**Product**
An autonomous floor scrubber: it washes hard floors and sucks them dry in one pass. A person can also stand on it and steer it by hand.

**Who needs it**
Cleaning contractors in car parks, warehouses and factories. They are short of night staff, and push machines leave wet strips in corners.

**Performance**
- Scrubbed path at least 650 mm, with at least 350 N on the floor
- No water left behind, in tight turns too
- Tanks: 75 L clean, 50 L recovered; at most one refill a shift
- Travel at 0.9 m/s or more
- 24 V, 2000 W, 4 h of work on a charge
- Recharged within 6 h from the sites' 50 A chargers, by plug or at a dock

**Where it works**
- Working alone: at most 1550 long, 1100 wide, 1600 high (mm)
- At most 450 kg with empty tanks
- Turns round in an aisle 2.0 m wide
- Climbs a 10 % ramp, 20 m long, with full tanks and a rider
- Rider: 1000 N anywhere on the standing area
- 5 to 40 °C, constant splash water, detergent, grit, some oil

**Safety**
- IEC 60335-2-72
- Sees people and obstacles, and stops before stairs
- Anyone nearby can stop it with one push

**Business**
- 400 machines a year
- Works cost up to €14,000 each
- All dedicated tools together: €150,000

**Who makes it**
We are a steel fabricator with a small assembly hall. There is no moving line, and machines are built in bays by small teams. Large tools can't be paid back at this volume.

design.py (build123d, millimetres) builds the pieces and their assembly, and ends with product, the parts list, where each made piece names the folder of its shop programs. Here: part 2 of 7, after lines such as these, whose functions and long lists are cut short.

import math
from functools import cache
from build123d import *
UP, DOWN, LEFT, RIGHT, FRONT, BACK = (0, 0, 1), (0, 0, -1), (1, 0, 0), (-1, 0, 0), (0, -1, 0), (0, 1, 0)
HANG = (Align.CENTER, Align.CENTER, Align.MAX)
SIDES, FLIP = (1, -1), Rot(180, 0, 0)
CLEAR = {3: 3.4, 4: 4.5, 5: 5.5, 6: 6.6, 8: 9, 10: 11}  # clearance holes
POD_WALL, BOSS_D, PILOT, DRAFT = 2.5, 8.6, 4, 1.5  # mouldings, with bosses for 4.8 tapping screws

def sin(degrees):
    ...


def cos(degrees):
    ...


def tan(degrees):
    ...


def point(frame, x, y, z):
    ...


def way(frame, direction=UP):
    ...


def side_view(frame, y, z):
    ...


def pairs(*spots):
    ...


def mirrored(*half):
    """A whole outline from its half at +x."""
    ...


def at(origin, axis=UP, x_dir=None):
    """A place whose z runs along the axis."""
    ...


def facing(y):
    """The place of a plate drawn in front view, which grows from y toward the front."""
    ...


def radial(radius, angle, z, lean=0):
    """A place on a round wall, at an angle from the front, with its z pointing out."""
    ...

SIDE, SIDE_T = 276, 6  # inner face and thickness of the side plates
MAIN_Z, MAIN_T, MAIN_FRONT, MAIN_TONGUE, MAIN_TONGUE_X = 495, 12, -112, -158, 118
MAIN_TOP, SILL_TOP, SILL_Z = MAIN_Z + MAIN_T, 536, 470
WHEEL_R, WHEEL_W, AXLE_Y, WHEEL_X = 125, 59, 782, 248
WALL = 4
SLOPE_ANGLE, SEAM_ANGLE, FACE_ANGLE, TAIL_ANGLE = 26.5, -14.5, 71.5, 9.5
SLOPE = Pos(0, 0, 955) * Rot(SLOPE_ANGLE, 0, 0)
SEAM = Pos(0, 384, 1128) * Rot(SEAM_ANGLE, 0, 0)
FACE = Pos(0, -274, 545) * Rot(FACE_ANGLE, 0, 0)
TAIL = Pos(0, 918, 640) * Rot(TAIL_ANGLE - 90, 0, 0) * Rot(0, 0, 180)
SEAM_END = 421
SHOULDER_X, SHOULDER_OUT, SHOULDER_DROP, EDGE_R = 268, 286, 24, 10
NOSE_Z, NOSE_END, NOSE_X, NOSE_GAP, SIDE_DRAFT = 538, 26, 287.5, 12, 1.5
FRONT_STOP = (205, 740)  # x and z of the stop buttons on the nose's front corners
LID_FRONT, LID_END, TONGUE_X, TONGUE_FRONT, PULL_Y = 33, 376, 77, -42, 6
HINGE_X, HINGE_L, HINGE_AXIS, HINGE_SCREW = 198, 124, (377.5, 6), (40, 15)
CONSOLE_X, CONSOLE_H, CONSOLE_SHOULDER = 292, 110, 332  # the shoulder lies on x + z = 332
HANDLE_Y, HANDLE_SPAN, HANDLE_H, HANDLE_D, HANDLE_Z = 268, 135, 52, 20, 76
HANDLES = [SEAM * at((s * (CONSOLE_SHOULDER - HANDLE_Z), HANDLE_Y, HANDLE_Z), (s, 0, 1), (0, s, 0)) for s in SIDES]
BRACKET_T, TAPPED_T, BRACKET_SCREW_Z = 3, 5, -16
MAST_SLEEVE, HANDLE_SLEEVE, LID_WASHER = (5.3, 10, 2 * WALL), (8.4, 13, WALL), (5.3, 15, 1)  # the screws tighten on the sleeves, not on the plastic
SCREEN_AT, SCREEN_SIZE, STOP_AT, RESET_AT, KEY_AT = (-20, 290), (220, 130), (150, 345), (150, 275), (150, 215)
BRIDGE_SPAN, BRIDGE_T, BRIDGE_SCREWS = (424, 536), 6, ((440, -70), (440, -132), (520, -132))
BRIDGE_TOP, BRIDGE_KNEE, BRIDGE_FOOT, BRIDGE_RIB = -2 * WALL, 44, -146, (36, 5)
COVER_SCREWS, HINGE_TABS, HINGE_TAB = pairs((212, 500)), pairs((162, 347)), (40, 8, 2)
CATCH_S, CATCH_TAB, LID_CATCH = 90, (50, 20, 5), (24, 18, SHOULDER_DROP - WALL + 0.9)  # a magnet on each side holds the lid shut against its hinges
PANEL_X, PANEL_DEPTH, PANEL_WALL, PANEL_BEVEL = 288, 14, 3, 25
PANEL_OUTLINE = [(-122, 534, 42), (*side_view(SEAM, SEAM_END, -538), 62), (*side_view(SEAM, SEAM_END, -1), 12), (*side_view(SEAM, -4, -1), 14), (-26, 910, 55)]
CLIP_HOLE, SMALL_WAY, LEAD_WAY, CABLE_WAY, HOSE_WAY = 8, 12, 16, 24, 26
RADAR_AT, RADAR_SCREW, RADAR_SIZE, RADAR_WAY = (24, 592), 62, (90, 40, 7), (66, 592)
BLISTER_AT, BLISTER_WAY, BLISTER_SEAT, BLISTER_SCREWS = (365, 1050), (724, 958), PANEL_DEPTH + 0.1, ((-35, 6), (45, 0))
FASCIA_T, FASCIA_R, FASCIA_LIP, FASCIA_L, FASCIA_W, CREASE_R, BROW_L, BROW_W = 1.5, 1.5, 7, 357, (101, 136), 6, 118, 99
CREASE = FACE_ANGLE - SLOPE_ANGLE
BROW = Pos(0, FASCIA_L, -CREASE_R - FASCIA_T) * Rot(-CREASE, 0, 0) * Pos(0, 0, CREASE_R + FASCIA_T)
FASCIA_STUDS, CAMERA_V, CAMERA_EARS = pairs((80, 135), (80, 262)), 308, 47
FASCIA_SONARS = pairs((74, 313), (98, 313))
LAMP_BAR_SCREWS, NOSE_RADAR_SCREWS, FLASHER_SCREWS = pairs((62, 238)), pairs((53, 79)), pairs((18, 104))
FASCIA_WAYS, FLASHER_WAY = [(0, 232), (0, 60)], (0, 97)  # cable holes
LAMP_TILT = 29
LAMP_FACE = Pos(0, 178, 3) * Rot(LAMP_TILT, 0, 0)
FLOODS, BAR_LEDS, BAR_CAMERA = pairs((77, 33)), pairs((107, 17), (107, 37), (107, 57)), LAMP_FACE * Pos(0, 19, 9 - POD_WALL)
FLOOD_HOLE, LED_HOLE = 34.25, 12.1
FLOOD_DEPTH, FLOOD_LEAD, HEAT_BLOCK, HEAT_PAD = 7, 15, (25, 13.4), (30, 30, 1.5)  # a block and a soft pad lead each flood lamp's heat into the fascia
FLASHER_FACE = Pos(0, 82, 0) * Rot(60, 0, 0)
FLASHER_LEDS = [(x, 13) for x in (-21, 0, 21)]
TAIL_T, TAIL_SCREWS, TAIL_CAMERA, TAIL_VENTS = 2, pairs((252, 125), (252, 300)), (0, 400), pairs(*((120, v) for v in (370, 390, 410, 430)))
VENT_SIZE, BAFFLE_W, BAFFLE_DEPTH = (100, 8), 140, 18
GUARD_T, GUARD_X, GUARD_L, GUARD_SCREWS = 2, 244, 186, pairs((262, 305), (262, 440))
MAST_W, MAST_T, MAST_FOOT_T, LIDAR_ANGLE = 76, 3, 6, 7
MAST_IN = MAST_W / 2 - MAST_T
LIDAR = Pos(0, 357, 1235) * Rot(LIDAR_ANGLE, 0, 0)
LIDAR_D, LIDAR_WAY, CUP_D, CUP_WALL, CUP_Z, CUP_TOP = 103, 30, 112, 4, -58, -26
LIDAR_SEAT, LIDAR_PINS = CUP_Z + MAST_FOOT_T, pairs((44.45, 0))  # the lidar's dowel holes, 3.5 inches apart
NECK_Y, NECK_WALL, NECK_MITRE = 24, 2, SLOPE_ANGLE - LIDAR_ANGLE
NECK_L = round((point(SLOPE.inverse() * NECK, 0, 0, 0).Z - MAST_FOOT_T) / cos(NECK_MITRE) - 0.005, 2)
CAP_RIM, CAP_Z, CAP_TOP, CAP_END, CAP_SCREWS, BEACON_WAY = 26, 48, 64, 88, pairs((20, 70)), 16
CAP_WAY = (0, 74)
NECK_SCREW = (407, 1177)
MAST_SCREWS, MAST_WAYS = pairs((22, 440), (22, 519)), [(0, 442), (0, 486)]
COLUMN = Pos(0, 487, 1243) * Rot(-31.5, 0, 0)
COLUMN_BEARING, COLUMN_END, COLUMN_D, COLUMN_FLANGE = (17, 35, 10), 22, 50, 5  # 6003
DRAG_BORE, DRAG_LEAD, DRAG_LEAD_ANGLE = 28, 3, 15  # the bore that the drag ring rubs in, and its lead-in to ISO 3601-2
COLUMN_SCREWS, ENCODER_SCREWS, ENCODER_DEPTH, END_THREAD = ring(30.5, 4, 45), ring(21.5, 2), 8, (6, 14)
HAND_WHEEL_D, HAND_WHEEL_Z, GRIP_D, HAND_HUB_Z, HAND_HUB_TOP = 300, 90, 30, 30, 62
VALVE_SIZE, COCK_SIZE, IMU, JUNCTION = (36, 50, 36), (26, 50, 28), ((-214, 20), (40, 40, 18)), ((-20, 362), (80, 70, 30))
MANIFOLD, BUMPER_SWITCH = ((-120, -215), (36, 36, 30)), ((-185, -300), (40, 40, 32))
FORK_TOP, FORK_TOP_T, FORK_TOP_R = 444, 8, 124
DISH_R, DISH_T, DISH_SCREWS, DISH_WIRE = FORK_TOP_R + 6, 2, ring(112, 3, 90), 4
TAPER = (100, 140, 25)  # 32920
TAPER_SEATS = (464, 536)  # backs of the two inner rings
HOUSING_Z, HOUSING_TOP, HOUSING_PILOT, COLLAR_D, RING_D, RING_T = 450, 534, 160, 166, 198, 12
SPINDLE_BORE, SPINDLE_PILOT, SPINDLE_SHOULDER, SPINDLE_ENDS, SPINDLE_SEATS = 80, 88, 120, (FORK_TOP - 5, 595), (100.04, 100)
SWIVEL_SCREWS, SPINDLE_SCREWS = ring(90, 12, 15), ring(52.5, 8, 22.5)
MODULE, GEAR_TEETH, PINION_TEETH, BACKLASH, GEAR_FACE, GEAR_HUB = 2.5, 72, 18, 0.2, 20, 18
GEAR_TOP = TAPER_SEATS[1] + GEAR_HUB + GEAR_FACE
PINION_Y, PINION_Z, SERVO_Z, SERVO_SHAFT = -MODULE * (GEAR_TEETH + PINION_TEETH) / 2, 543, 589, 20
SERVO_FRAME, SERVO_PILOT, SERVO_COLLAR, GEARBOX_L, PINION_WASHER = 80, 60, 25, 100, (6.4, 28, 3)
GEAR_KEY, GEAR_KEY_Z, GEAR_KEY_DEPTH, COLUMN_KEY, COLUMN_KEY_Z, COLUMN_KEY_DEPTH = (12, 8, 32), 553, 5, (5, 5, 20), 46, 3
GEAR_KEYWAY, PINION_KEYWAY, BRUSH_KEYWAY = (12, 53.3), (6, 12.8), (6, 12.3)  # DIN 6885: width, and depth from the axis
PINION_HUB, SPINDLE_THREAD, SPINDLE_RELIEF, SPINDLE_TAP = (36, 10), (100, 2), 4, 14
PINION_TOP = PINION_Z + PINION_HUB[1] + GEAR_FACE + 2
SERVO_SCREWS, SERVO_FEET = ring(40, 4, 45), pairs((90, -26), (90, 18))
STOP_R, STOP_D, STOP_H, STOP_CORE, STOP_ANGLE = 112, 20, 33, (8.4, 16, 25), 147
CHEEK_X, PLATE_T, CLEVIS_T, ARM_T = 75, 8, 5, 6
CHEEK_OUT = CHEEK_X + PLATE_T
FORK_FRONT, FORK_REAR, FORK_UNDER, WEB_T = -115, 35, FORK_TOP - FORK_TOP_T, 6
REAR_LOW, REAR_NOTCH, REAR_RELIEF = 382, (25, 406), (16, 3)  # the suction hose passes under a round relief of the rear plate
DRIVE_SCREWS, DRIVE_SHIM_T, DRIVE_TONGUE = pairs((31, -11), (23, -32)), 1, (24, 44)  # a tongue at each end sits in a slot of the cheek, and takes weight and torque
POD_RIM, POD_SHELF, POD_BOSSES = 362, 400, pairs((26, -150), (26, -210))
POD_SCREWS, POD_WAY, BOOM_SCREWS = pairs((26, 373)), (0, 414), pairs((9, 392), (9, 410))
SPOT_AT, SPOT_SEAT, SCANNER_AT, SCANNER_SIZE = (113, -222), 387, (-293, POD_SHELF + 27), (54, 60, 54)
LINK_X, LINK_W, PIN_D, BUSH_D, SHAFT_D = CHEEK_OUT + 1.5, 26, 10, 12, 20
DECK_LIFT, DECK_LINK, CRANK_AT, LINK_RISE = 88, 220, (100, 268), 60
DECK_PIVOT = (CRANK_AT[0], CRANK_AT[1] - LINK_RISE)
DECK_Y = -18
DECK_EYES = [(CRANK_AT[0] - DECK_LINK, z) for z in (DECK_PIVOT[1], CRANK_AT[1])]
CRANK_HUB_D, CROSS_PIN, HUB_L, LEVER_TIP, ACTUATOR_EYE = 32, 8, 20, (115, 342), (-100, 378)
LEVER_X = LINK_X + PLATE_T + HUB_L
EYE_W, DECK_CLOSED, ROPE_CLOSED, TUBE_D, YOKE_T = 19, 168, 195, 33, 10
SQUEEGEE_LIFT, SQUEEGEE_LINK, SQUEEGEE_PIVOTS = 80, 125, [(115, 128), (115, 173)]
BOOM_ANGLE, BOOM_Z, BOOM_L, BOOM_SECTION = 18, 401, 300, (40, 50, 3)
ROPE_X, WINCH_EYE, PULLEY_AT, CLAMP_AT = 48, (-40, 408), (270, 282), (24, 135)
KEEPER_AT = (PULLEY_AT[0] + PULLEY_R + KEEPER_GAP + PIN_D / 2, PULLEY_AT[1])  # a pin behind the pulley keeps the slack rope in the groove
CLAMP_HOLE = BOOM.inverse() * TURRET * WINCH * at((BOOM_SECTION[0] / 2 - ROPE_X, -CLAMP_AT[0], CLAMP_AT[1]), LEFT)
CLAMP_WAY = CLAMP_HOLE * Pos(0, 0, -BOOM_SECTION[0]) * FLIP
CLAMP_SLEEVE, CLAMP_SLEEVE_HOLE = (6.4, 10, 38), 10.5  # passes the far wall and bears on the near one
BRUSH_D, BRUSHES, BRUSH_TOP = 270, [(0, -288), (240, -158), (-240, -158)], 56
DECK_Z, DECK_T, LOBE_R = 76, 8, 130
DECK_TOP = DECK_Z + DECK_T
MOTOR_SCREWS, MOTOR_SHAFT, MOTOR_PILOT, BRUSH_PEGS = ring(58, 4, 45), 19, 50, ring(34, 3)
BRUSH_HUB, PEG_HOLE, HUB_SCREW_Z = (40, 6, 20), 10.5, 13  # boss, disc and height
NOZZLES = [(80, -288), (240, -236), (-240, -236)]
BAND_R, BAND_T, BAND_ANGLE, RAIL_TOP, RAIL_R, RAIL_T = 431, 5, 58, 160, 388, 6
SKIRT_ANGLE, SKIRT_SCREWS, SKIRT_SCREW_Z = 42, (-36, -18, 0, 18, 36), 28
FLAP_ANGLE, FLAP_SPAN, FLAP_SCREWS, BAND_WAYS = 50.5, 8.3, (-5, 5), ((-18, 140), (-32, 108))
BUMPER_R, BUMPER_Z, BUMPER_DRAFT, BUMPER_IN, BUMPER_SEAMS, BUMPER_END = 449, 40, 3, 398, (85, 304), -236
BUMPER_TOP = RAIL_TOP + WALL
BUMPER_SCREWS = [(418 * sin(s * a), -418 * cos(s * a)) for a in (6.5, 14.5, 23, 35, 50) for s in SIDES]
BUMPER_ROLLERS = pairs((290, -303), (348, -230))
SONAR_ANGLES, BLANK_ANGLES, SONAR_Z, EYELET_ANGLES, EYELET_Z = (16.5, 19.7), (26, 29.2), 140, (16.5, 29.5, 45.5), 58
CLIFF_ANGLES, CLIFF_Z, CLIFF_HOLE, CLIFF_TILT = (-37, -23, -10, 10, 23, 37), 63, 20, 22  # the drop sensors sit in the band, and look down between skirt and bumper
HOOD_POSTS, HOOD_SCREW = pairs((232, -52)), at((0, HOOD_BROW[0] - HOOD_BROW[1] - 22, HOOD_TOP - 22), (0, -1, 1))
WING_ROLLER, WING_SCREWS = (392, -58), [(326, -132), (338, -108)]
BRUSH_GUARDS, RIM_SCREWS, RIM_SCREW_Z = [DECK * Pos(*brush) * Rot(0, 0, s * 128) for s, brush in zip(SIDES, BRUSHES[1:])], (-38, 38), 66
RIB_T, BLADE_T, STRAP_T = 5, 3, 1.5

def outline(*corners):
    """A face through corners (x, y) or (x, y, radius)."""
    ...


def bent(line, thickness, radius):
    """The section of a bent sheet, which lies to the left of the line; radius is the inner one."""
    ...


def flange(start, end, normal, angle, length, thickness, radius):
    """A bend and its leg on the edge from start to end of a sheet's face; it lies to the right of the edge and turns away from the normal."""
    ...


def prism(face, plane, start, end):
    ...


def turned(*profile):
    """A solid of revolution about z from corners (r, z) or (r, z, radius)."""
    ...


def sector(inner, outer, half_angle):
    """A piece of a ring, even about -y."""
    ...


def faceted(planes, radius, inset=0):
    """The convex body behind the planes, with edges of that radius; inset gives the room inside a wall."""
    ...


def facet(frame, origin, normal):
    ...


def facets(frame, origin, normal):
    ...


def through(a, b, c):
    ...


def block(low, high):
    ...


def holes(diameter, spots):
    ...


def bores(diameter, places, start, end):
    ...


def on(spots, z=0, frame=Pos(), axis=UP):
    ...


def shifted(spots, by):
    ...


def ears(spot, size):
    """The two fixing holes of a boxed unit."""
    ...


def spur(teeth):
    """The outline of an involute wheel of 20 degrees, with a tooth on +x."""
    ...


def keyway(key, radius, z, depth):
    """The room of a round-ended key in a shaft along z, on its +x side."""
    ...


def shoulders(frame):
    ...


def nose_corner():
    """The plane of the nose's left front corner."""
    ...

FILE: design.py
def nose_stops():
    """The places of the stop buttons on both front corners, left and right."""
    (x, z), corner = FRONT_STOP, nose_corner()
    start, out = corner.origin, corner.z_dir
    y = start.Y - ((x - start.X) * out.X + (z - start.Z) * out.Z) / out.Y
    return [at((s * x, y, z), (s * out.X, out.Y, out.Z)) for s in SIDES]


def nose_body(inset=0):
    here, cheek = Pos(), nose_corner()
    return faceted([facet(FACE, (0, 0, -NOSE_GAP), UP), Plane(SLOPE), *shoulders(SLOPE), *facets(here, tuple(cheek.origin), tuple(cheek.z_dir)), *facets(here, (NOSE_X, NOSE_END, 0), (1, -tan(SIDE_DRAFT), 0)),
                    facet(here, (0, -270, NOSE_Z - 15), (0, -0.1, -1)), facet(here, (0, NOSE_END + 40, 0), BACK)], EDGE_R, inset)


def nose_cuts():
    """Room for the lid's tongue, and the camera's window."""
    z = point(FACE, 0, CAMERA_V, -NOSE_GAP).Z
    return [(Plane.XY, outline(*mirrored((TONGUE_X + 3, -42, 8), (TONGUE_X + 3, 60, 8))), 900, 1000), (Plane.XZ, outline(*mirrored((62, z - 21, 8), (62, z + 21, 8))), 100, 220)]


def trim(cuts):
    add([prism(face, plane, start, end) for plane, face, start, end in cuts], mode=Mode.SUBTRACT)


def make_nose():
    with BuildPart() as nose:
        add(nose_body())
        add(nose_body(WALL), mode=Mode.SUBTRACT)
        add(block((-300, -300, NOSE_Z), (300, NOSE_END, 1000)), mode=Mode.INTERSECT)
        trim(nose_cuts())
        bores(CLEAR[5], on(FASCIA_STUDS, -NOSE_GAP, FACE), -6, 1)
        bores(24, on(FASCIA_WAYS, -NOSE_GAP, FACE), -6, 1)
        bores(22.25, nose_stops(), -6, 1)
    return nose.part


def roof_body(front, end, inset=0):
    here = Pos()
    return faceted([Plane.XY, *shoulders(here), facet(here, (0, front - 20, 0), (0, -1, 0.5)), facet(here, (0, end + 20, 0), (0, 1, 0.5)), facet(here, (0, 0, -60), DOWN)], EDGE_R, inset)


def lid_body(inset=0):
    return roof_body(TONGUE_FRONT, LID_END, inset)


def lid_cuts():
    """Beside the tongue; down the shoulder the edge runs plumb, at an even seam from the nose."""
    lead = (310 - SHOULDER_X) * SHOULDER_DROP / (SHOULDER_OUT - SHOULDER_X) * tan(SLOPE_ANGLE)
    return [(Plane.XY, outline(*((s * x, y, 8) for x, y in ((TONGUE_X, -70), (310, -70), (310, LID_FRONT - lead), (SHOULDER_X, LID_FRONT), (TONGUE_X, LID_FRONT)))), -30, 5) for s in SIDES]


LID_LINE, LID_GROOVE = [(-222, 105), (-222, 215), (-10, 215)], (3, 1)


def make_lid():
    with BuildPart() as lid:
        add(lid_body())
        add(lid_body(WALL), mode=Mode.SUBTRACT)
        add(block((-300, TONGUE_FRONT, -SHOULDER_DROP), (300, LID_END, 1)), mode=Mode.INTERSECT)
        trim(lid_cuts())
        with BuildSketch():
            for a, b in zip(LID_LINE, LID_LINE[1:]):
                SlotCenterPoint((Vector(a) + Vector(b)) / 2, b, LID_GROOVE[0])
        extrude(amount=-LID_GROOVE[1], mode=Mode.SUBTRACT)
        bores(36, on([(0, PULL_Y)]), -6, 1)
        bores(CLEAR[5], on(hinge_screws(-1)), -6, 1)
    return lid.part


def hinge_screws(leaf):
    return pairs(*((HINGE_X + s * HINGE_SCREW[0], HINGE_AXIS[0] + leaf * HINGE_SCREW[1]) for s in SIDES))


def top_cover_body(inset=0):
    return roof_body(LID_END + 3, 545, inset)


def top_cover_cuts():
    return [(Plane.XY, outline(*((s * x, y, 8) for x, y in ((310, 403), (310, 570), (190, 570), (262, 470), (262, 403)))), -30, 5) for s in SIDES]


def make_top_cover():
    with BuildPart() as cover:
        add(top_cover_body())
        add(top_cover_body(WALL), mode=Mode.SUBTRACT)
        add(block((-300, LID_END + 3, -SHOULDER_DROP), (300, 545, 1)), mode=Mode.INTERSECT)
        trim(top_cover_cuts())
        bores(MAST_SLEEVE[1] + 0.5, on(MAST_SCREWS + hinge_screws(1) + COVER_SCREWS), -6, 1)
        bores(20, on(MAST_WAYS), -6, 1)
    return cover.part


def console_body(inset=0):
    here = Pos()
    return faceted([facet(here, (0, 0, CONSOLE_H), UP), *facets(here, (CONSOLE_X, 0, 0), (1, 0, tan(5))), *facets(here, (CONSOLE_SHOULDER, 0, 0), (1, 0, 1)),
                    facet(SEAM.inverse() * SLOPE, (0, 0, -WALL), UP), facet(here, (0, SEAM_END, 0), (0, 1, tan(3))), facet(here, (0, 0, -40), DOWN)], 8, inset)


def console_cuts():
    x, y = SCREEN_SIZE[0] / 2, SCREEN_SIZE[1] / 2
    return [(Plane.XY, outline(*((SCREEN_AT[0] + u, SCREEN_AT[1] + v, 8) for u, v in mirrored((x, -y), (x, y)))), CONSOLE_H - 10, CONSOLE_H + 5)]


def make_console():
    with BuildPart() as console:
        add(console_body())
        add(console_body(WALL), mode=Mode.SUBTRACT)
        split(bisect_by=Plane.XY)
        trim(console_cuts())
        bores(22.25, on([STOP_AT, RESET_AT, KEY_AT], CONSOLE_H), -6, 1)
        bores(HANDLE_SLEEVE[1] + 0.5, [p for handle in HANDLES for p in on(pairs((HANDLE_SPAN / 2, 0)), 0, SEAM.inverse() * handle)], -6, 1)
        bores(MAST_SLEEVE[1] + 0.5, on(MAST_SCREWS + COVER_SCREWS, -WALL, SEAM.inverse() * SLOPE), -6, 1)
        bores(20, on(MAST_WAYS, -WALL, SEAM.inverse() * SLOPE), -6, 1)
    return console.part


def make_handle_bracket():
    inner = CONSOLE_SHOULDER - WALL * math.sqrt(2)
    with BuildPart() as bracket:
        add(prism(bent([(SIDE, -30), (SIDE, inner - SIDE), (inner - 92, 92)], TAPPED_T, TAPPED_T), Plane.XZ, -88, 88))
        bores(CLEAR[8], [at((CONSOLE_SHOULDER - HANDLE_Z, s * HANDLE_SPAN / 2, HANDLE_Z), (1, 0, 1)) for s in SIDES], -12, 0)
        bores(5, [at((SIDE, s * HANDLE_SPAN / 2, BRACKET_SCREW_Z), LEFT) for s in SIDES], -TAPPED_T, 0)
    return bracket.part


def make_mast_bridge():  # carries the mast, and on two ears the lid's hinges
    front, rear = BRIDGE_SPAN
    ear = [(140, front), (140, 383, 6), (248, 383, 6), (248, 404, 6), (220, 416, 6), (220, front)]
    with BuildPart() as bridge:
        add(prism(bent(mirrored((SIDE, BRIDGE_FOOT), (SIDE, BRIDGE_TOP - BRIDGE_KNEE), (SIDE - BRIDGE_KNEE, BRIDGE_TOP)), BRIDGE_T, BRIDGE_T), Plane.XZ, -rear, -front))
        add([prism(outline(*((s * x, *rest) for x, *rest in ear)), Plane.XY, BRIDGE_TOP - BRIDGE_T, BRIDGE_TOP) for s in SIDES])
        bores(CLEAR[5], on(MAST_SCREWS + hinge_screws(1)), -15, 0)
        bores(5, on(COVER_SCREWS), -15, 0)
        bores(20, on(MAST_WAYS), -15, 0)
        bores(6, [at((0, y, z), LEFT) for y, z in BRIDGE_SCREWS], -300, 300)
    return bridge.part


def make_bridge_rib():
    depth, t = BRIDGE_RIB
    knee = SIDE - BRIDGE_KNEE - BRIDGE_T * tan(22.5)
    with BuildPart() as rib:
        with BuildSketch():
            add(outline(*mirrored((knee + depth - 4, -depth), (knee + depth - 4, 4 - depth), (knee, 0, 8))))
        extrude(amount=t)
    return rib.part


def make_catch_tab():
    with BuildPart() as tab:
        with BuildSketch():
            add(outline((0, -CATCH_TAB[1] / 2), (0, CATCH_TAB[1] / 2), (-CATCH_TAB[0], CATCH_TAB[1] / 2, 4), (-CATCH_TAB[0], -CATCH_TAB[1] / 2, 4)))
        extrude(amount=CATCH_TAB[2])
    return tab.part


def make_tail_cover():
    bend, seam = 2 * TAIL_T, Plane(TAIL.inverse() * SEAM * facing(SEAM_END + 2))
    corners = [Vector(p) for p in mirrored((NOSE_X - bend, -48), (NOSE_X - bend, 410), (218, 476))]

    def to_seam(p):
        """Flanges reach forward to the console and the side panels, and end level at the waist."""
        run = way(TAIL.inverse(), FRONT) if p.Y < 0 else Vector(DOWN)
        return p + run * (seam.origin - p).dot(seam.z_dir) / run.dot(seam.z_dir)

    with BuildPart() as cover:
        with BuildSketch():
            add(outline(*((p.X, p.Y) for p in corners)))
            holes(CLEAR[5], TAIL_SCREWS)
            holes(22.25, [TAIL_CAMERA])
            with Locations(*TAIL_VENTS):
                SlotOverall(*VENT_SIZE, mode=Mode.SUBTRACT)  # the warm air leaves here
        extrude(amount=-TAIL_T)
        for a, b in zip(corners, corners[1:]):
            out = (b - a).normalized().cross(Vector(UP))
            root = [p + (out - Vector(UP)) * bend for p in (a, b)]
            add(flange(a, b, UP, 90, 0, TAIL_T, TAIL_T))
            add(Solid.extrude(Face(Wire.make_polygon([*root, *map(to_seam, root[::-1])])), -out * TAIL_T))
    return cover.part


def make_vent_baffle():  # the air passes over its top; spray runs back out of the lowest slot
    low, high = TAIL_VENTS[0][1] - VENT_SIZE[1] / 2, TAIL_VENTS[-1][1] + 24
    with BuildPart() as baffle:
        add(prism(bent([(high, -BAFFLE_DEPTH), (low + BAFFLE_DEPTH, -BAFFLE_DEPTH), (low, 0), (low - 18, 0)], TAIL_T, TAIL_T), Plane.YZ, -BAFFLE_W / 2, BAFFLE_W / 2))
    return baffle.part


def panel_body(hand, inset=0):
    """The left panel (hand 1) or the right one (-1), in side view from outside."""
    below = 8
    rim = outline(*((hand * y, z, r) for y, z, r in PANEL_OUTLINE)).outer_wire().offset_2d(below * tan(PANEL_BEVEL) - inset / cos(PANEL_BEVEL))
    face = Face(rim) if Face(rim).normal_at().Z > 0 else -Face(rim)
    with BuildPart() as body:
        extrude(Pos(0, 0, -below) * face, below + PANEL_DEPTH - inset, taper=PANEL_BEVEL)
        fillet(body.edges().group_by(Axis.Z)[-1], 5 - inset)
    return body.part


def side_panel(hand):
    with BuildPart() as panel:
        add(panel_body(hand))
        add(panel_body(hand, PANEL_WALL), mode=Mode.SUBTRACT)
        split(bisect_by=Plane.XY)
        screws = shifted(BLISTER_SCREWS, BLISTER_AT) + shifted(pairs((RADAR_SCREW, 0)), RADAR_AT)
        bores(CLEAR[5], on([(hand * y, z) for y, z in screws]), 5, 20)
        bores(16, on([(hand * y, z) for y, z in (BLISTER_AT, RADAR_AT)]), 5, 20)
    return panel.part


def make_left_panel():
    return side_panel(1)


def make_right_panel():
    return side_panel(-1)


# ---- Mouldings: each body is the outer skin, and with an inset the room inside it ----

def moulding(body, bosses, rim=0, seat=None):
    """An open shell above its rim, with cored bosses that hang from its roof down to their seat."""
    boss, roof = turned((PILOT / 2, 0), (BOSS_D / 2, 0), (BOSS_D / 2 + 1, 70), (PILOT / 2 - 0.75, 70)), body(POD_WALL / 2)
    with BuildPart() as shell:
        add(body())
        add(body(POD_WALL), mode=Mode.SUBTRACT)
        add([(place * boss) & roof for place in on(bosses, seat or rim)])
        split(bisect_by=Plane.XY.offset(rim))
    return shell.part


def camera_window(place):
    """Cut along the pull, in front of a camera that is glued behind the wall."""
    corners = [point(place, x, y, 0) for x, y in mirrored((19.5, -6.5), (19.5, 6.5))]
    extrude(outline(*((p.X, p.Y, 3) for p in corners)), place.position.Z + 14, taper=3, mode=Mode.SUBTRACT)


BLISTER_EYE = at((4, -7.5, 15), (-0.2, -1, 1.1)) * Pos(0, 0, -POD_WALL)


def blister_body(inset=0):
    """The housing of a side camera, which looks outward and down."""
    here, peak = Pos(), (10, 10, 32)
    return faceted([Plane(BLISTER_EYE).offset(POD_WALL), through((-112, -2, 0), peak, (-30, 46, 0)), through((-30, 46, 0), peak, (86, 10, 0)), facet(here, (84, 0, 0), (1, 0, 1)), facet(here, (0, 0, -8), DOWN)], 3, inset)


def blister(hand):
    with BuildPart() as pod:
        add(moulding(blister_body, BLISTER_SCREWS))
        camera_window(BLISTER_EYE)
        if hand < 0:
            mirror(about=Plane.YZ, mode=Mode.REPLACE)
    return pod.part


def make_left_blister():
    return blister(1)


def make_right_blister():
    return blister(-1)


def side_radar_body(inset=0):
    below, bevel = 2, 35
    grow = below * tan(bevel) - inset / cos(bevel)
    with BuildPart() as body:
        with BuildSketch(Plane.XY.offset(-below)):
            RectangleRounded(166 + 2 * grow, 76 + 2 * grow, 20 + grow)
        extrude(amount=below + 14 - inset, taper=bevel)
        fillet(body.edges().group_by(Axis.Z)[-1], 4 - inset)
    return body.part


def make_side_radar_cover():
    return moulding(side_radar_body, pairs((RADAR_SCREW, 0)))


def lamp_bar_body(inset=0):
    here, hood = Pos(), 33
    floor = facet(here, (0, 0, -10), DOWN)
    with BuildPart() as body:
        add(faceted([Plane(LAMP_FACE), through((0, 243, 39), (1, 243, 39), (0, 268, 0)), facet(here, (0, 177, 0), (0, -1, 0.06)), *facets(here, (119, 178, 0), (1, -0.08, 0.17)), floor], 4, inset))
        add(faceted([Plane(LAMP_FACE).offset(9), facet(LAMP_FACE, (0, 2.5, 0), (0, -1, tan(hood))), facet(LAMP_FACE, (0, 37, 0), (0, 1, tan(hood))), *facets(LAMP_FACE, (50, 0, 0), (1, 0.2, 0.45)), floor], 3, inset))
    return body.part


def lamp_bar_moulding():
    with BuildPart() as bar:
        add(moulding(lamp_bar_body, LAMP_BAR_SCREWS))
        camera_window(BAR_CAMERA)
    return bar.part


def make_lamp_bar():
    with BuildPart() as bar:
        add(lamp_bar_moulding())
        bores(FLOOD_HOLE, on(FLOODS, 0, LAMP_FACE), -4, 2)
        bores(LED_HOLE, on(BAR_LEDS, 0, LAMP_FACE), -4, 2)
    return bar.part


def make_heat_block():  # bonded to the lamp's back with heat-conducting adhesive
    diameter, length = HEAT_BLOCK
    with BuildPart() as heat_block:
        Cylinder(diameter / 2, 2 * length, align=HANG)
        split(bisect_by=Plane(Pos(0, 0, -length) * Rot(-LAMP_TILT, 0, 0)))
    return heat_block.part


def nose_radar_body(inset=0):
    here = Pos()
    return faceted([through((0, 24, 4), (1, 24, 4), (0, 88, 23)), through((0, 88, 23), (1, 88, 23), (0, 100, 0)), facet(here, (0, 22, 0), (0, -1, 0.3)), *facets(here, (62, 24, 0), (1, -0.25, 0.65)), facet(here, (0, 0, -10), DOWN)], 4, inset)


def make_nose_radar_cover():
    return moulding(nose_radar_body, NOSE_RADAR_SCREWS)


def flasher_body(inset=0):
    here = Pos()
    return faceted([Plane(FLASHER_FACE), through((0, 95, 23), (1, 95, 23), (0, 117, 12)), facet(here, (0, 117, 0), (0, 1, 0.06)), *facets(here, (48, 0, 0), (1, 0, 0.55)), facet(here, (0, 0, -10), DOWN)], 3.5, inset)


def flasher_moulding():
    return moulding(flasher_body, FLASHER_SCREWS)


def make_flasher_pod():
    with BuildPart() as pod:
        add(flasher_moulding())
        bores(LED_HOLE, on(FLASHER_LEDS, 0, FLASHER_FACE), -4, 2)
    return pod.part


def make_fascia():
    t, r = FASCIA_T, FASCIA_R
    with BuildPart() as fascia:
        for frame, (low, high), length in ((Pos(), FASCIA_W, FASCIA_L), (BROW, (FASCIA_W[1], BROW_W), BROW_L)):
            add(prism(outline(*mirrored((low, 0), (high, length))), Plane(frame), -t, 0))
            for s in SIDES:
                a, b = point(frame, s * low, 0, 0), point(frame, s * high, length, 0)
                step = (b - a).normalized() * 3
                add(flange(*[a + step, b - step][::s], way(frame), 90, FASCIA_LIP, t, r))
        add(flange((FASCIA_W[1], FASCIA_L, 0), (-FASCIA_W[1], FASCIA_L, 0), UP, CREASE, 0, t, CREASE_R))
        add(flange((3 - FASCIA_W[0], 0, 0), (FASCIA_W[0] - 3, 0, 0), UP, 90, FASCIA_LIP, t, r))
        add(flange(point(BROW, BROW_W - 3, BROW_L, 0), point(BROW, 3 - BROW_W, BROW_L, 0), way(BROW), 90, FASCIA_LIP, t, r))
        add(prism(outline(*mirrored((29, CAMERA_V - 11, 3), (29, CAMERA_V + 11, 3))), Plane.XY, -3, 1), mode=Mode.SUBTRACT)
        bores(16.2, on(FASCIA_SONARS), -3, 1)
        bores(CLEAR[5], on(LAMP_BAR_SCREWS + NOSE_RADAR_SCREWS) + on(FLASHER_SCREWS, 0, BROW), -3, 1)
        bores(LEAD_WAY, on(FASCIA_WAYS) + on([FLASHER_WAY], 0, BROW), -3, 1)
    return fascia.part


# ---- Mast and hand wheel ----

def make_mast_foot():
    with BuildPart() as foot:
        with BuildSketch():
            add(outline(*mirrored((MAST_IN, 401, MAST_IN), (MAST_IN, 530, 3))))
            with Locations((0, 430)):
                SlotOverall(50, 20, rotation=90, mode=Mode.SUBTRACT)  # the lidar's screw and lead
            add(outline(*mirrored((27, 478, 6), (27, 504, 6))), mode=Mode.SUBTRACT)  # the cap's screws and two leads
            holes(5, MAST_SCREWS)
        extrude(amount=MAST_FOOT_T)
    return foot.part


def make_mast_neck():
    with BuildPart() as neck:
        Cylinder(MAST_IN, 3 * NECK_L, align=HANG)
        Cylinder(MAST_IN - NECK_WALL, 3 * NECK_L, align=HANG, mode=Mode.SUBTRACT)
        split(bisect_by=Plane(Pos(0, 0, -NECK_L) * Rot(NECK_MITRE, 0, 0)))
    return neck.part


def make_mast_cheek():
    front = [(NECK_Y, CUP_Z), (44, CUP_Z), (44, CAP_RIM), (CAP_END - 1, CAP_RIM)]
    with BuildPart() as cheek:
        with BuildSketch():
            add(outline(side_view(SLOPE, 438, 0), *(side_view(LIDAR, *p) for p in front), (*side_view(COLUMN, 42, 0), 4), side_view(SLOPE, 578, 0)))
            holes(5, [(428, 1260), (433, 1222)])
            holes(4, [NECK_SCREW])
        extrude(amount=MAST_T)
    return cheek.part


def make_mast_front():
    with BuildPart() as front:
        add(prism(bent([(CAP_END - 4, CAP_RIM), (CUP_D / 2, CAP_RIM), (CUP_D / 2, LIDAR_SEAT)], MAST_T, MAST_T), Plane.YZ, -MAST_IN, MAST_IN))
        bores(CLEAR[5], on(CAP_SCREWS, CAP_RIM), -MAST_T, 0)
        bores(SMALL_WAY, on([CAP_WAY], CAP_RIM), -MAST_T, 0)
    return front.part


def make_column_plate():
    with BuildPart() as plate:
        with BuildSketch():
            add(outline(*mirrored((MAST_IN, -54), (MAST_IN, 40))))
            holes(COLUMN_D + 0.6, [(0, 0)])
            holes(5, COLUMN_SCREWS)
        extrude(amount=PLATE_T)
    return plate.part


def make_lidar_floor():
    with BuildPart() as floor:
        with BuildSketch():
            Circle(CUP_D / 2)
            add(outline(*mirrored((MAST_IN, 0), (MAST_IN, CUP_D / 2 + MAST_T))))
            holes(CLEAR[6], [(0, 0)])
            holes(4, LIDAR_PINS)
            holes(LEAD_WAY, [(0, LIDAR_WAY)])
        extrude(amount=MAST_FOOT_T)
    return floor.part


def make_lidar_ring():
    return make_sleeve(CUP_D - 2 * CUP_WALL, CUP_D, CUP_TOP - LIDAR_SEAT)


def mast_cap_body(inset=0):
    low, half, r = CAP_RIM - 1, MAST_W / 2 - inset, CUP_D / 2 - inset
    with BuildPart() as body:
        with BuildSketch(Plane.XY.offset(low)):
            add(outline(*mirrored((half, -half, half), (half, CAP_END + 20))))
        extrude(amount=CAP_TOP - inset - low, taper=DRAFT)
        split(bisect_by=facet(Pos(), (0, CAP_END, CAP_RIM), (0, 1, 0.3)).offset(-inset), keep=Keep.BOTTOM)
        fillet([e for e in body.edges() if e.center().Z > low + 1 and (e.center().Z > CAP_TOP - 3 or e.center().Y > 10)], 5 - inset)
        add(turned((0, low), (r, low), (r - (CAP_Z - inset - low) * tan(DRAFT), CAP_Z - inset, 3.5 - inset), (0, CAP_Z - inset)))
    return body.part


def make_mast_cap():
    with BuildPart() as cap:
        add(moulding(mast_cap_body, CAP_SCREWS, CAP_RIM))
        bores(CLEAR[5], on([(0, 0), (0, BEACON_WAY)], CAP_TOP), -POD_WALL, 0)
    return cap.part


def column_housing_profile():
    r, seat, end = COLUMN_D / 2, COLUMN_BEARING[1] / 2 - 0.01, COLUMN_END
    shoulder, bore = end - COLUMN_BEARING[2], DRAG_BORE / 2
    return ((seat + 0.5, -end), (r - 0.5, -end), (r, 0.5 - end), (r, 0), (36, 0), (36, COLUMN_FLANGE), (23, COLUMN_FLANGE), (23, end - 0.5), (22.5, end), (seat + 0.5, end), (seat, end - 0.5),
            (seat, shoulder), (bore + DRAG_LEAD * tan(DRAG_LEAD_ANGLE), shoulder), (bore, shoulder - DRAG_LEAD), (bore, -shoulder), (seat, -shoulder), (seat, 0.5 - end))


def make_column_housing():
    with BuildPart() as housing:
        add(turned(*column_housing_profile()))
        bores(CLEAR[5], on(COLUMN_SCREWS), -0.5, COLUMN_FLANGE)
        bores(3, on(ENCODER_SCREWS), -COLUMN_END, ENCODER_DEPTH - COLUMN_END)
    return housing.part


def column_shaft_profile():
    r, low, top = COLUMN_BEARING[0] / 2, 0.2 - COLUMN_END, HAND_HUB_TOP - 0.5
    return (0, low), (r - 0.5, low), (r, low + 0.5), (r, COLUMN_END), (11, COLUMN_END), (11, HAND_HUB_Z), (r - 0.01, HAND_HUB_Z), (r - 0.01, top - 0.5), (r - 0.51, top), (0, top)


def make_column_shaft():
    (_, low), *_, (_, top) = column_shaft_profile()
    with BuildPart() as shaft:
        add(turned(*column_shaft_profile()))
        bores(END_THREAD[0], [at((0, 0, low), DOWN), at((0, 0, top))], -END_THREAD[1], 0)
        add(keyway(COLUMN_KEY, COLUMN_BEARING[0] / 2, COLUMN_KEY_Z, COLUMN_KEY_DEPTH), mode=Mode.SUBTRACT)
    return shaft.part

# ---- Swivel ----

def housing_profile():
    seat, low, high = TAPER[1] / 2 - 0.02, TAPER_SEATS[0] + TAPER[2], TAPER_SEATS[1] - TAPER[2]
    collar, pilot, flange_z = COLLAR_D / 2, HOUSING_PILOT / 2, MAIN_Z - RING_T
    return ((seat + 1, HOUSING_Z), (collar - 1, HOUSING_Z), (collar, HOUSING_Z + 1), (collar, flange_z), (RING_D / 2 - 1, flange_z), (RING_D / 2, flange_z + 1), (RING_D / 2, MAIN_Z), (pilot, MAIN_Z),
            (pilot, HOUSING_TOP - 1), (pilot - 1, HOUSING_TOP), (seat + 1, HOUSING_TOP), (seat, HOUSING_TOP - 1), (seat, high), (seat - 6, high), (seat - 6, low), (seat, low), (seat, HOUSING_Z + 1))


def make_swivel_housing():
    with BuildPart() as housing:
        add(turned(*housing_profile()))
        bores(CLEAR[6], on(SWIVEL_SCREWS), MAIN_Z - RING_T, MAIN_Z)
    return housing.part


def spindle_profile(stock=0):
    """The lower cone is pressed on, the upper one slides under the nut; stock is left for grinding the seats."""
    r, bore, pilot, shoulder, (low, top) = TAPER[0] / 2, SPINDLE_BORE / 2, SPINDLE_PILOT / 2, SPINDLE_SHOULDER / 2 + stock, SPINDLE_ENDS
    tight, sliding, step, relief = SPINDLE_SEATS[0] / 2 + stock, SPINDLE_SEATS[1] / 2 + stock, TAPER_SEATS[0] + TAPER[2], GEAR_TOP - SPINDLE_RELIEF / 2
    return ((bore + 1, low), (pilot - 1, low), (pilot, low + 1), (pilot, FORK_TOP), (shoulder - 1, FORK_TOP), (shoulder, FORK_TOP + 1), (shoulder, TAPER_SEATS[0] - 2), (shoulder - 2, TAPER_SEATS[0]),
            (tight, TAPER_SEATS[0]), (tight, step), (sliding, step + 1), (sliding, relief), (r, relief + 1), (r, top - 1.5), (r - 1.5, top),
            (bore + 1, top), (bore, top - 1), (bore, low + 1))


def make_swivel_spindle():
    r = TAPER[0] / 2
    with BuildPart() as spindle:
        add(turned(*spindle_profile()))
        add(turned((r - 1.5, GEAR_TOP - SPINDLE_RELIEF), (r, GEAR_TOP - SPINDLE_RELIEF), (r, GEAR_TOP), (r - 1.5, GEAR_TOP)), mode=Mode.SUBTRACT)
        bores(6, on(SPINDLE_SCREWS), FORK_TOP, FORK_TOP + SPINDLE_TAP)
        add(keyway(GEAR_KEY, r, GEAR_KEY_Z, GEAR_KEY_DEPTH), mode=Mode.SUBTRACT)
    return spindle.part


def gear_profile(stock=0):
    r, tip, top = TAPER[0] / 2 + 0.02 - stock, MODULE * (GEAR_TEETH / 2 + 1), GEAR_HUB + GEAR_FACE
    return (r + 1, 0), (61, 0), (61, GEAR_HUB), (tip, GEAR_HUB), (tip, top), (r + 1, top), (r, top - 1), (r, 1)


def hub_keyway(width, reach):
    add(block((0, -width / 2, 0), (reach, width / 2, 40)), mode=Mode.SUBTRACT)


def tooth_gaps(teeth, start, face):
    add(prism(Face(Wire.make_circle(MODULE * (teeth / 2 + 2))) - spur(teeth), Plane.XY, start, start + face), mode=Mode.SUBTRACT)


def make_steering_gear():
    with BuildPart() as gear:
        add(turned(*gear_profile()))
        tooth_gaps(GEAR_TEETH, GEAR_HUB, GEAR_FACE)
        hub_keyway(*GEAR_KEYWAY)
    return gear.part


def pinion_profile(stock=0):
    r, tip, (d, hub) = SERVO_SHAFT / 2 - stock, MODULE * (PINION_TEETH / 2 + 1), PINION_HUB
    top = PINION_TOP - PINION_Z
    return (r, 0), (d / 2 - 0.5, 0), (d / 2, 0.5), (d / 2, hub), (tip, hub), (tip, top), (r, top)


def make_steering_pinion():
    with BuildPart() as pinion:
        add(turned(*pinion_profile()))
        tooth_gaps(PINION_TEETH, PINION_HUB[1], GEAR_FACE + 2)
        hub_keyway(*PINION_KEYWAY)
    return pinion.part


def make_servo_bridge():
    t, top = CLEVIS_T, SERVO_Z - MAIN_TOP - CLEVIS_T
    with BuildPart() as bridge:
        add(prism(bent(mirrored((-104, 0), (-60, 0), (-60, top)), t, t), Plane.XZ, -38, 42))
        bores(SERVO_PILOT + 0.3, [Pos()], 0, 100)
        bores(CLEAR[6], on(SERVO_SCREWS), 0, 100)
        with BuildSketch(), Locations(*SERVO_FEET):  # slots, to set the backlash
            SlotOverall(CLEAR[8] + 3, CLEAR[8], rotation=90)
        extrude(amount=t, mode=Mode.SUBTRACT)
    return bridge.part


# ---- Fork ----

def make_fork_top():
    with BuildPart() as plate:
        with BuildSketch():
            Circle(FORK_TOP_R)
            add(outline(*mirrored((CHEEK_OUT + 8, FORK_FRONT - 6, 10), (CHEEK_OUT + 8, 0))))
            holes(SPINDLE_PILOT + 0.3, [(0, 0)])
            holes(CLEAR[6], SPINDLE_SCREWS)
            holes(8, [(0, -STOP_R)])
            holes(5, DISH_SCREWS)
        extrude(amount=FORK_TOP_T)
    return plate.part


def make_swivel_dish():
    with BuildPart() as dish:
        with BuildSketch():
            Circle(DISH_R)
            holes(SPINDLE_SHOULDER + 10, [(0, 0)])
            holes(CLEAR[8], [(0, -STOP_R)])
            holes(CLEAR[5], DISH_SCREWS)
        extrude(amount=DISH_T)
    return dish.part


def tongue_slot(mouth):
    """The way of the drive's tongue from a flared mouth, that far below the axle."""
    half, top = DRIVE_TONGUE[0] / 2 + 0.15, DRIVE_TONGUE[1] / 2
    return outline(*mirrored((half + 5, -mouth - 1), (half, 9 - mouth), (half, top, half - 0.1)))


def make_drive_shim():  # goes in after the drive, and takes up the room that let it in
    with BuildPart() as shim:
        with BuildSketch():
            add(outline(*mirrored((44, -46, 14), (44, 30, 4))))
            add(Rot(0, 0, 180) * tongue_slot(30), mode=Mode.SUBTRACT)
            holes(CLEAR[8], DRIVE_SCREWS)
        extrude(amount=DRIVE_SHIM_T)
    return shim.part

def make_fork_cheek():
    with BuildPart() as cheek:
        with BuildSketch():
            add(outline((FORK_FRONT, FORK_UNDER), (FORK_FRONT, 345, 10), (-76, 300, 20), (-76, 110, 20), (-45, 78, 20), (60, 78, 20), (135, 108, 15), (135, 290, 20), (FORK_REAR + 6, 335, 20), (FORK_REAR + 6, FORK_UNDER)))
            holes(SHAFT_D + 3, [CRANK_AT])
            holes(8, [DECK_PIVOT, *SQUEEGEE_PIVOTS, ACTUATOR_EYE])
            holes(CLEAR[8], shifted(DRIVE_SCREWS, (0, WHEEL_R)))
            add(Pos(0, WHEEL_R) * tongue_slot(WHEEL_R - 78), mode=Mode.SUBTRACT)
            holes(10.5, [WINCH_EYE])
            holes(4, ears(*JUNCTION))
            holes(44, JUNCTION[:1])  # cable way
        extrude(amount=PLATE_T)
    return cheek.part


def make_fork_front():
    with BuildPart() as plate:
        with BuildSketch():
            add(outline(*mirrored((CHEEK_X, 360), (CHEEK_X, FORK_UNDER), (6, FORK_UNDER), (6, FORK_UNDER - 4, 2))))
            holes(CLEAR[5], POD_SCREWS)
            holes(CABLE_WAY, [POD_WAY])
        extrude(amount=WEB_T)
    return plate.part


def make_fork_rear():  # carries the boom from cheek to cheek, with a notch for the rope actuator
    x, z = REAR_NOTCH
    relief, depth = REAR_RELIEF
    with BuildPart() as plate:
        with BuildSketch():
            add(outline((-CHEEK_X, REAR_LOW), (x, REAR_LOW, 4), (x, z, 10), (CHEEK_X, z), (CHEEK_X, FORK_UNDER), (-CHEEK_X, FORK_UNDER)))
            holes(CLEAR[6], BOOM_SCREWS)
            holes(relief, [(0, REAR_LOW + depth - relief / 2)])
        extrude(amount=PLATE_T)
    return plate.part


def make_spot_arm():
    with BuildPart() as arm:
        with BuildSketch():
            add(outline((68, FORK_FRONT), (68, -170, 20), (SPOT_AT[0] - 18, SPOT_AT[1] - 16, 8), (SPOT_AT[0] + 18, SPOT_AT[1] - 16, 8), (SPOT_AT[0] + 18, SPOT_AT[1] + 18, 8), (CHEEK_OUT + 9, -150, 20), (CHEEK_OUT, FORK_FRONT)))
            holes(CLEAR[8], [SPOT_AT])
        extrude(amount=PLATE_T)
    return arm.part


def make_actuator_bracket():
    t, span, top = YOKE_T, 70, 34
    radius = 16  # the least that this plate bends to
    with BuildPart() as bracket:
        add(prism(bent([(span, -15), (span, top), (0, top), (0, -15)], t, radius), Plane.XZ, -15, 15))
        add(prism(outline((-15, -15, 12), (15, -15, 12), (15, 50), (-15, 50)), Plane.YZ, -1, span + 1), mode=Mode.INTERSECT)
        bores(PIN_D + 0.3, [at((0, 0, 0), LEFT)], -1, span + 1)
    return bracket.part


POD_CHIN, POD_FACE = [(-380, 397), (-300, POD_RIM)], ((-338, 388), (-329, 462))
BEZEL_SIZE, BEZEL_W, BEZEL_T = (50, 48), 3, 1


def pod_body(inset=0):
    """The head round the scanner, and the wider arm behind it."""
    here = Pos()
    with BuildPart() as body:
        add(faceted([through((0, *POD_FACE[0]), (1, *POD_FACE[0]), (0, *POD_FACE[1])), facet(here, (0, -328, 462), (0, -0.08, 1)), facet(here, (0, -250, 468), (0, 1, 0.45)), *facets(here, (49, -335, 390), (1, -0.1, 0.14)),
                     facet(here, (0, 0, POD_RIM - 24), DOWN)], 7, inset))
        add(faceted([facet(here, (0, -275, 429), (0, -0.9, 1)), facet(here, (0, 0, 429), UP), *facets(here, (58, -335, POD_RIM), (1, -0.035, 0.04)), facet(here, (0, -326, POD_RIM), (0, -1, 0.05)),
                     facet(here, (0, 0, POD_RIM - 12), DOWN), facet(here, (0, FORK_FRONT + 30, 0), BACK)], 5, inset))
    return body.part


def pod_extent():
    return prism(outline(*POD_CHIN, (FORK_FRONT, POD_RIM), (FORK_FRONT - 140 * tan(3.5), POD_RIM + 140), (POD_CHIN[0][0], POD_RIM + 140)), Plane.YZ, -90, 90)


def scanner_opening(length):
    with BuildPart() as opening:
        with BuildSketch(Plane(facing(SCANNER_AT[0] - 20))):
            with Locations((0, SCANNER_AT[1])):
                RectangleRounded(48, 46, 5)
        extrude(amount=length, taper=-2)
    return opening.part


def make_sensor_pod():
    with BuildPart() as pod:
        add(moulding(pod_body, POD_BOSSES, POD_RIM - 1, POD_SHELF))
        add(pod_extent(), mode=Mode.INTERSECT)
        add(scanner_opening(40), mode=Mode.SUBTRACT)
    return pod.part


def scanner_bezel_place():
    low, high = (Vector(0, *spot) for spot in POD_FACE)
    return at(low + (high - low) * (SCANNER_AT[1] - low.Z) / (high - low).Z, Vector(LEFT).cross(high - low))


def make_scanner_bezel():
    with BuildPart() as bezel:
        with BuildSketch():
            RectangleRounded(*(size + 2 * BEZEL_W for size in BEZEL_SIZE), 6 + BEZEL_W)
            RectangleRounded(*BEZEL_SIZE, 6, mode=Mode.SUBTRACT)
        extrude(amount=BEZEL_T)
    return bezel.part


def make_scanner_bracket():
    with BuildPart() as bracket:
        add(prism(bent([(FORK_FRONT, POD_RIM), (FORK_FRONT, POD_SHELF), (SCANNER_AT[0] - 18, POD_SHELF)], CLEVIS_T, CLEVIS_T), Plane.YZ, -38, 38))
        bores(CLEAR[5], on(POD_BOSSES + pairs((16, SCANNER_AT[0] + 8)), POD_SHELF), -CLEVIS_T, 0)
        bores(5, on(POD_SCREWS, 0, facing(FORK_FRONT)), 0, CLEVIS_T)
    return bracket.part


def make_boom():
    w, h, wall = BOOM_SECTION
    with BuildPart() as boom:
        with BuildSketch(Plane.XZ.offset(20)):
            RectangleRounded(w, h, 2 * wall)
            RectangleRounded(w - 2 * wall, h - 2 * wall, wall, mode=Mode.SUBTRACT)
        extrude(amount=-BOOM_L - 20)
        split(bisect_by=Plane((0, 0, 0), z_dir=(0, cos(BOOM_ANGLE), sin(BOOM_ANGLE))))
        bores(CLEAR[6], [CLAMP_HOLE], -wall, 0)
        bores(CLAMP_SLEEVE_HOLE, [CLAMP_WAY], -wall, 0)
    return boom.part


def make_boom_foot():
    with BuildPart() as foot:
        with BuildSketch():
            add(outline(*mirrored((25, BOOM_Z - 28, 3), (25, BOOM_Z + 28, 3))))
            holes(6, BOOM_SCREWS)
        extrude(amount=PLATE_T)
    return foot.part


def make_pulley_plate():
    with BuildPart() as plate:
        with BuildSketch():
            add(outline((248, 352, 4), (365, 334, 4), (365, 246, 4), (270, 252, 20), (248, 280, 20)))
            holes(8, [PULLEY_AT, KEEPER_AT])
        extrude(amount=PLATE_T)
    return plate.part


# ---- Lifts ----

def link(length, first, second, boss=LINK_W):
    with BuildPart() as bar:
        with BuildSketch():
            with Locations((length / 2, 0)):
                SlotCenterToCenter(length, LINK_W)
            if boss > LINK_W:
                Circle(boss / 2)
                add(outline((0, -boss / 2 + 1), (length, -LINK_W / 2 + 1), (length, LINK_W / 2 - 1), (0, boss / 2 - 1)))
            holes(first, [(0, 0)])
            holes(second, [(length, 0)])
        extrude(amount=PLATE_T)
    return bar.part


def make_deck_link():
    return link(DECK_LINK, BUSH_D, BUSH_D)


def make_squeegee_link():
    return link(SQUEEGEE_LINK, BUSH_D, BUSH_D)


def make_crank_arm():
    return link(DECK_LINK, SHAFT_D + 0.4, BUSH_D, 44)


def make_crank_lever():
    return link(math.dist(CRANK_AT, LEVER_TIP), SHAFT_D + 0.4, PIN_D, 44)


def crank_hub_profile():
    r, out = SHAFT_D / 2, CRANK_HUB_D / 2
    return (r, 0), (out - 0.5, 0), (out, 0.5), (out, HUB_L - 0.5), (out - 0.5, HUB_L), (r, HUB_L)


def make_crank_hub():
    with BuildPart() as hub:
        add(turned(*crank_hub_profile()))
        bores(CROSS_PIN, [at((0, 0, HUB_L / 2), BACK)], -20, 20)
    return hub.part


def crank_shaft_profile(r=SHAFT_D / 2 - 0.02):
    return (0, -LEVER_X), (r - 1, -LEVER_X), (r, 1 - LEVER_X), (r, LEVER_X - 1), (r - 1, LEVER_X), (0, LEVER_X)


def make_crank_shaft():
    with BuildPart() as shaft:
        add(turned(*crank_shaft_profile()))
        bores(CROSS_PIN, [at((0, 0, s * (LEVER_X - HUB_L / 2)), BACK) for s in SIDES], -20, 20)
    return shaft.part


# ---- Brush deck ----

def hoop(inner, thickness, low, high, half_angle, angles=(), z=0, diameter=CLEAR[5]):
    """A rolled strip, even about -y, with holes at those angles."""
    with BuildPart() as strip:
        add(prism(sector(inner, inner + thickness, half_angle), Plane.XY, low, high))
        if angles:
            bores(diameter, [radial(inner, a, z) for a in angles], -1, thickness + 1)
    return strip.part


def make_deck_plate():
    end = (BAND_R * sin(BAND_ANGLE), -BAND_R * cos(BAND_ANGLE))
    with BuildPart() as plate:
        with BuildSketch():
            add(sector(200, BAND_R, BAND_ANGLE))
            add(outline(*mirrored((55, -138, 8), (55, -88, 4), (170, -88), (BRUSHES[1][0] + 100, -158), end, (100, -300))))
            with Locations(*BRUSHES[1:]):
                Circle(LOBE_R)
            holes(MOTOR_PILOT + 0.4, BRUSHES)
            holes(CLEAR[6], [p for brush in BRUSHES for p in shifted(MOTOR_SCREWS, brush)] + HOOD_POSTS)
            holes(6, pairs(*WING_SCREWS))
            holes(8, NOZZLES)
            holes(4, ears(*MANIFOLD) + ears(*BUMPER_SWITCH))
        extrude(amount=DECK_T)
    return plate.part


def make_deck_band():
    with BuildPart() as band:
        add(hoop(BAND_R, BAND_T, 16, RAIL_TOP, BAND_ANGLE, [*SKIRT_SCREWS, *(s * FLAP_ANGLE + a for s in SIDES for a in FLAP_SCREWS)], SKIRT_SCREW_Z, 5))
        bores(SMALL_WAY, [radial(BAND_R, *spot) for spot in BAND_WAYS], -1, BAND_T + 1)  # the sensors' lead and the bumper's air tube
        bores(CLIFF_HOLE, [radial(BAND_R, a, CLIFF_Z) for a in CLIFF_ANGLES], -1, BAND_T + 1)
    return band.part


def make_bumper_rail():
    with BuildPart() as rail:
        with BuildSketch():
            add(sector(RAIL_R, BAND_R, BAND_ANGLE + 1.5))
            holes(5, BUMPER_SCREWS)
            holes(6, BUMPER_ROLLERS)
        extrude(amount=RAIL_T)
    return rail.part


def make_brush_guard():
    return hoop(LOBE_R, GUARD_T, 50, DECK_TOP, 50, RIM_SCREWS, RIM_SCREW_Z)


def make_deck_bracket():
    eyes = [(y - DECK_Y, z - DECK_LIFT) for y, z in DECK_EYES]
    with BuildPart() as bracket:
        with BuildSketch():
            add(outline((-165, DECK_TOP), (-90, DECK_TOP), (-88, eyes[1][1] + 14, 10), (-118, eyes[1][1] + 14, 10)))
            holes(8, eyes)
        extrude(amount=PLATE_T)
    return bracket.part


def make_flap_strap():
    return hoop(BAND_R + BAND_T + BLADE_T, STRAP_T, SKIRT_SCREW_Z - 8, SKIRT_SCREW_Z + 8, FLAP_SPAN + 0.7, FLAP_SCREWS, SKIRT_SCREW_Z)


def make_splash_flap():
    return hoop(BAND_R + BAND_T, BLADE_T, 3, 48, FLAP_SPAN, FLAP_SCREWS, SKIRT_SCREW_Z)


def make_wing():
    with BuildPart() as wing:
        with BuildSketch():
            add(outline((306, -134, 6), (338, -152, 6), (416, -72, 20), (432, 0, 8), (412, 10, 8), (322, -98, 10)))
            holes(CLEAR[6], WING_SCREWS)
            holes(6, [WING_ROLLER])
        extrude(amount=ARM_T)
    return wing.part


def brush_hub_profile():
    r, (d, disc, top) = MOTOR_SHAFT / 2, BRUSH_HUB
    return (r, 0), (43.5, 0), (44, 0.5), (44, disc), (d / 2, disc), (d / 2, top - 0.5), (d / 2 - 0.5, top), (r, top)


def make_brush_hub():
    with BuildPart() as hub:
        add(turned(*brush_hub_profile()))
        hub_keyway(*BRUSH_KEYWAY)
        bores(PEG_HOLE, on(BRUSH_PEGS), 0, BRUSH_HUB[1])
        bores(6, [at((0, 0, HUB_SCREW_Z), BACK)], 0, 25)
    return hub.part


def bumper_body(inset=0):
    r = BUMPER_R - inset / cos(BUMPER_DRAFT)
    return turned((0, 20), (r + (BUMPER_TOP - 20) * tan(BUMPER_DRAFT), 20), (r + inset * tan(BUMPER_DRAFT), BUMPER_TOP - inset, 12 - inset), (0, BUMPER_TOP - inset))


def on_bumper(angles, z):
    return [radial(BUMPER_R + (BUMPER_TOP - z) * tan(BUMPER_DRAFT), s * a, z, BUMPER_DRAFT) for a in angles for s in SIDES]


def bumper_cuts(hand=0):
    """The open middle, and in an end piece the window of the splash flap."""
    cuts = [(Plane.XY, Face(Wire.make_circle(BUMPER_IN)), BUMPER_TOP - 10, BUMPER_TOP + 5)]
    if hand:
        cuts.append((Plane((0, 0, 0), BACK, (hand, 0, 0)), outline(*((y, hand * z, 11) for y, z in ((-302, 10), (-190, 10), (-190, 94), (-302, 94)))), 325, 420))
    return cuts


def bumper(low, high, hand=0):
    with BuildPart() as shell:
        add(bumper_body())
        add(bumper_body(WALL), mode=Mode.SUBTRACT)
        add(block((low, -500, BUMPER_Z), (high, BUMPER_END + 28, 200)), mode=Mode.INTERSECT)
        trim(bumper_cuts(hand))
        bores(CLEAR[5], on(BUMPER_SCREWS), RAIL_TOP - 1, 200)
        bores(8.4, on(BUMPER_ROLLERS), RAIL_TOP - 1, 200)
        bores(16.25, on_bumper(SONAR_ANGLES + BLANK_ANGLES, SONAR_Z), -6, 1)
        bores(12.2, on_bumper(EYELET_ANGLES, EYELET_Z), -6, 1)
    return shell.part


def make_centre_bumper():
    return bumper(1 - BUMPER_SEAMS[0], BUMPER_SEAMS[0] - 1)


def make_left_bumper():
    return bumper(BUMPER_SEAMS[0] + 1, BUMPER_SEAMS[1] - 0.5)


def make_right_bumper():
    return bumper(0.5 - BUMPER_SEAMS[1], -BUMPER_SEAMS[0] - 1)


def make_left_bumper_end():
    return bumper(BUMPER_SEAMS[1] + 0.5, 500, 1)


def make_right_bumper_end():
    return bumper(-500, -BUMPER_SEAMS[1] - 0.5, -1)
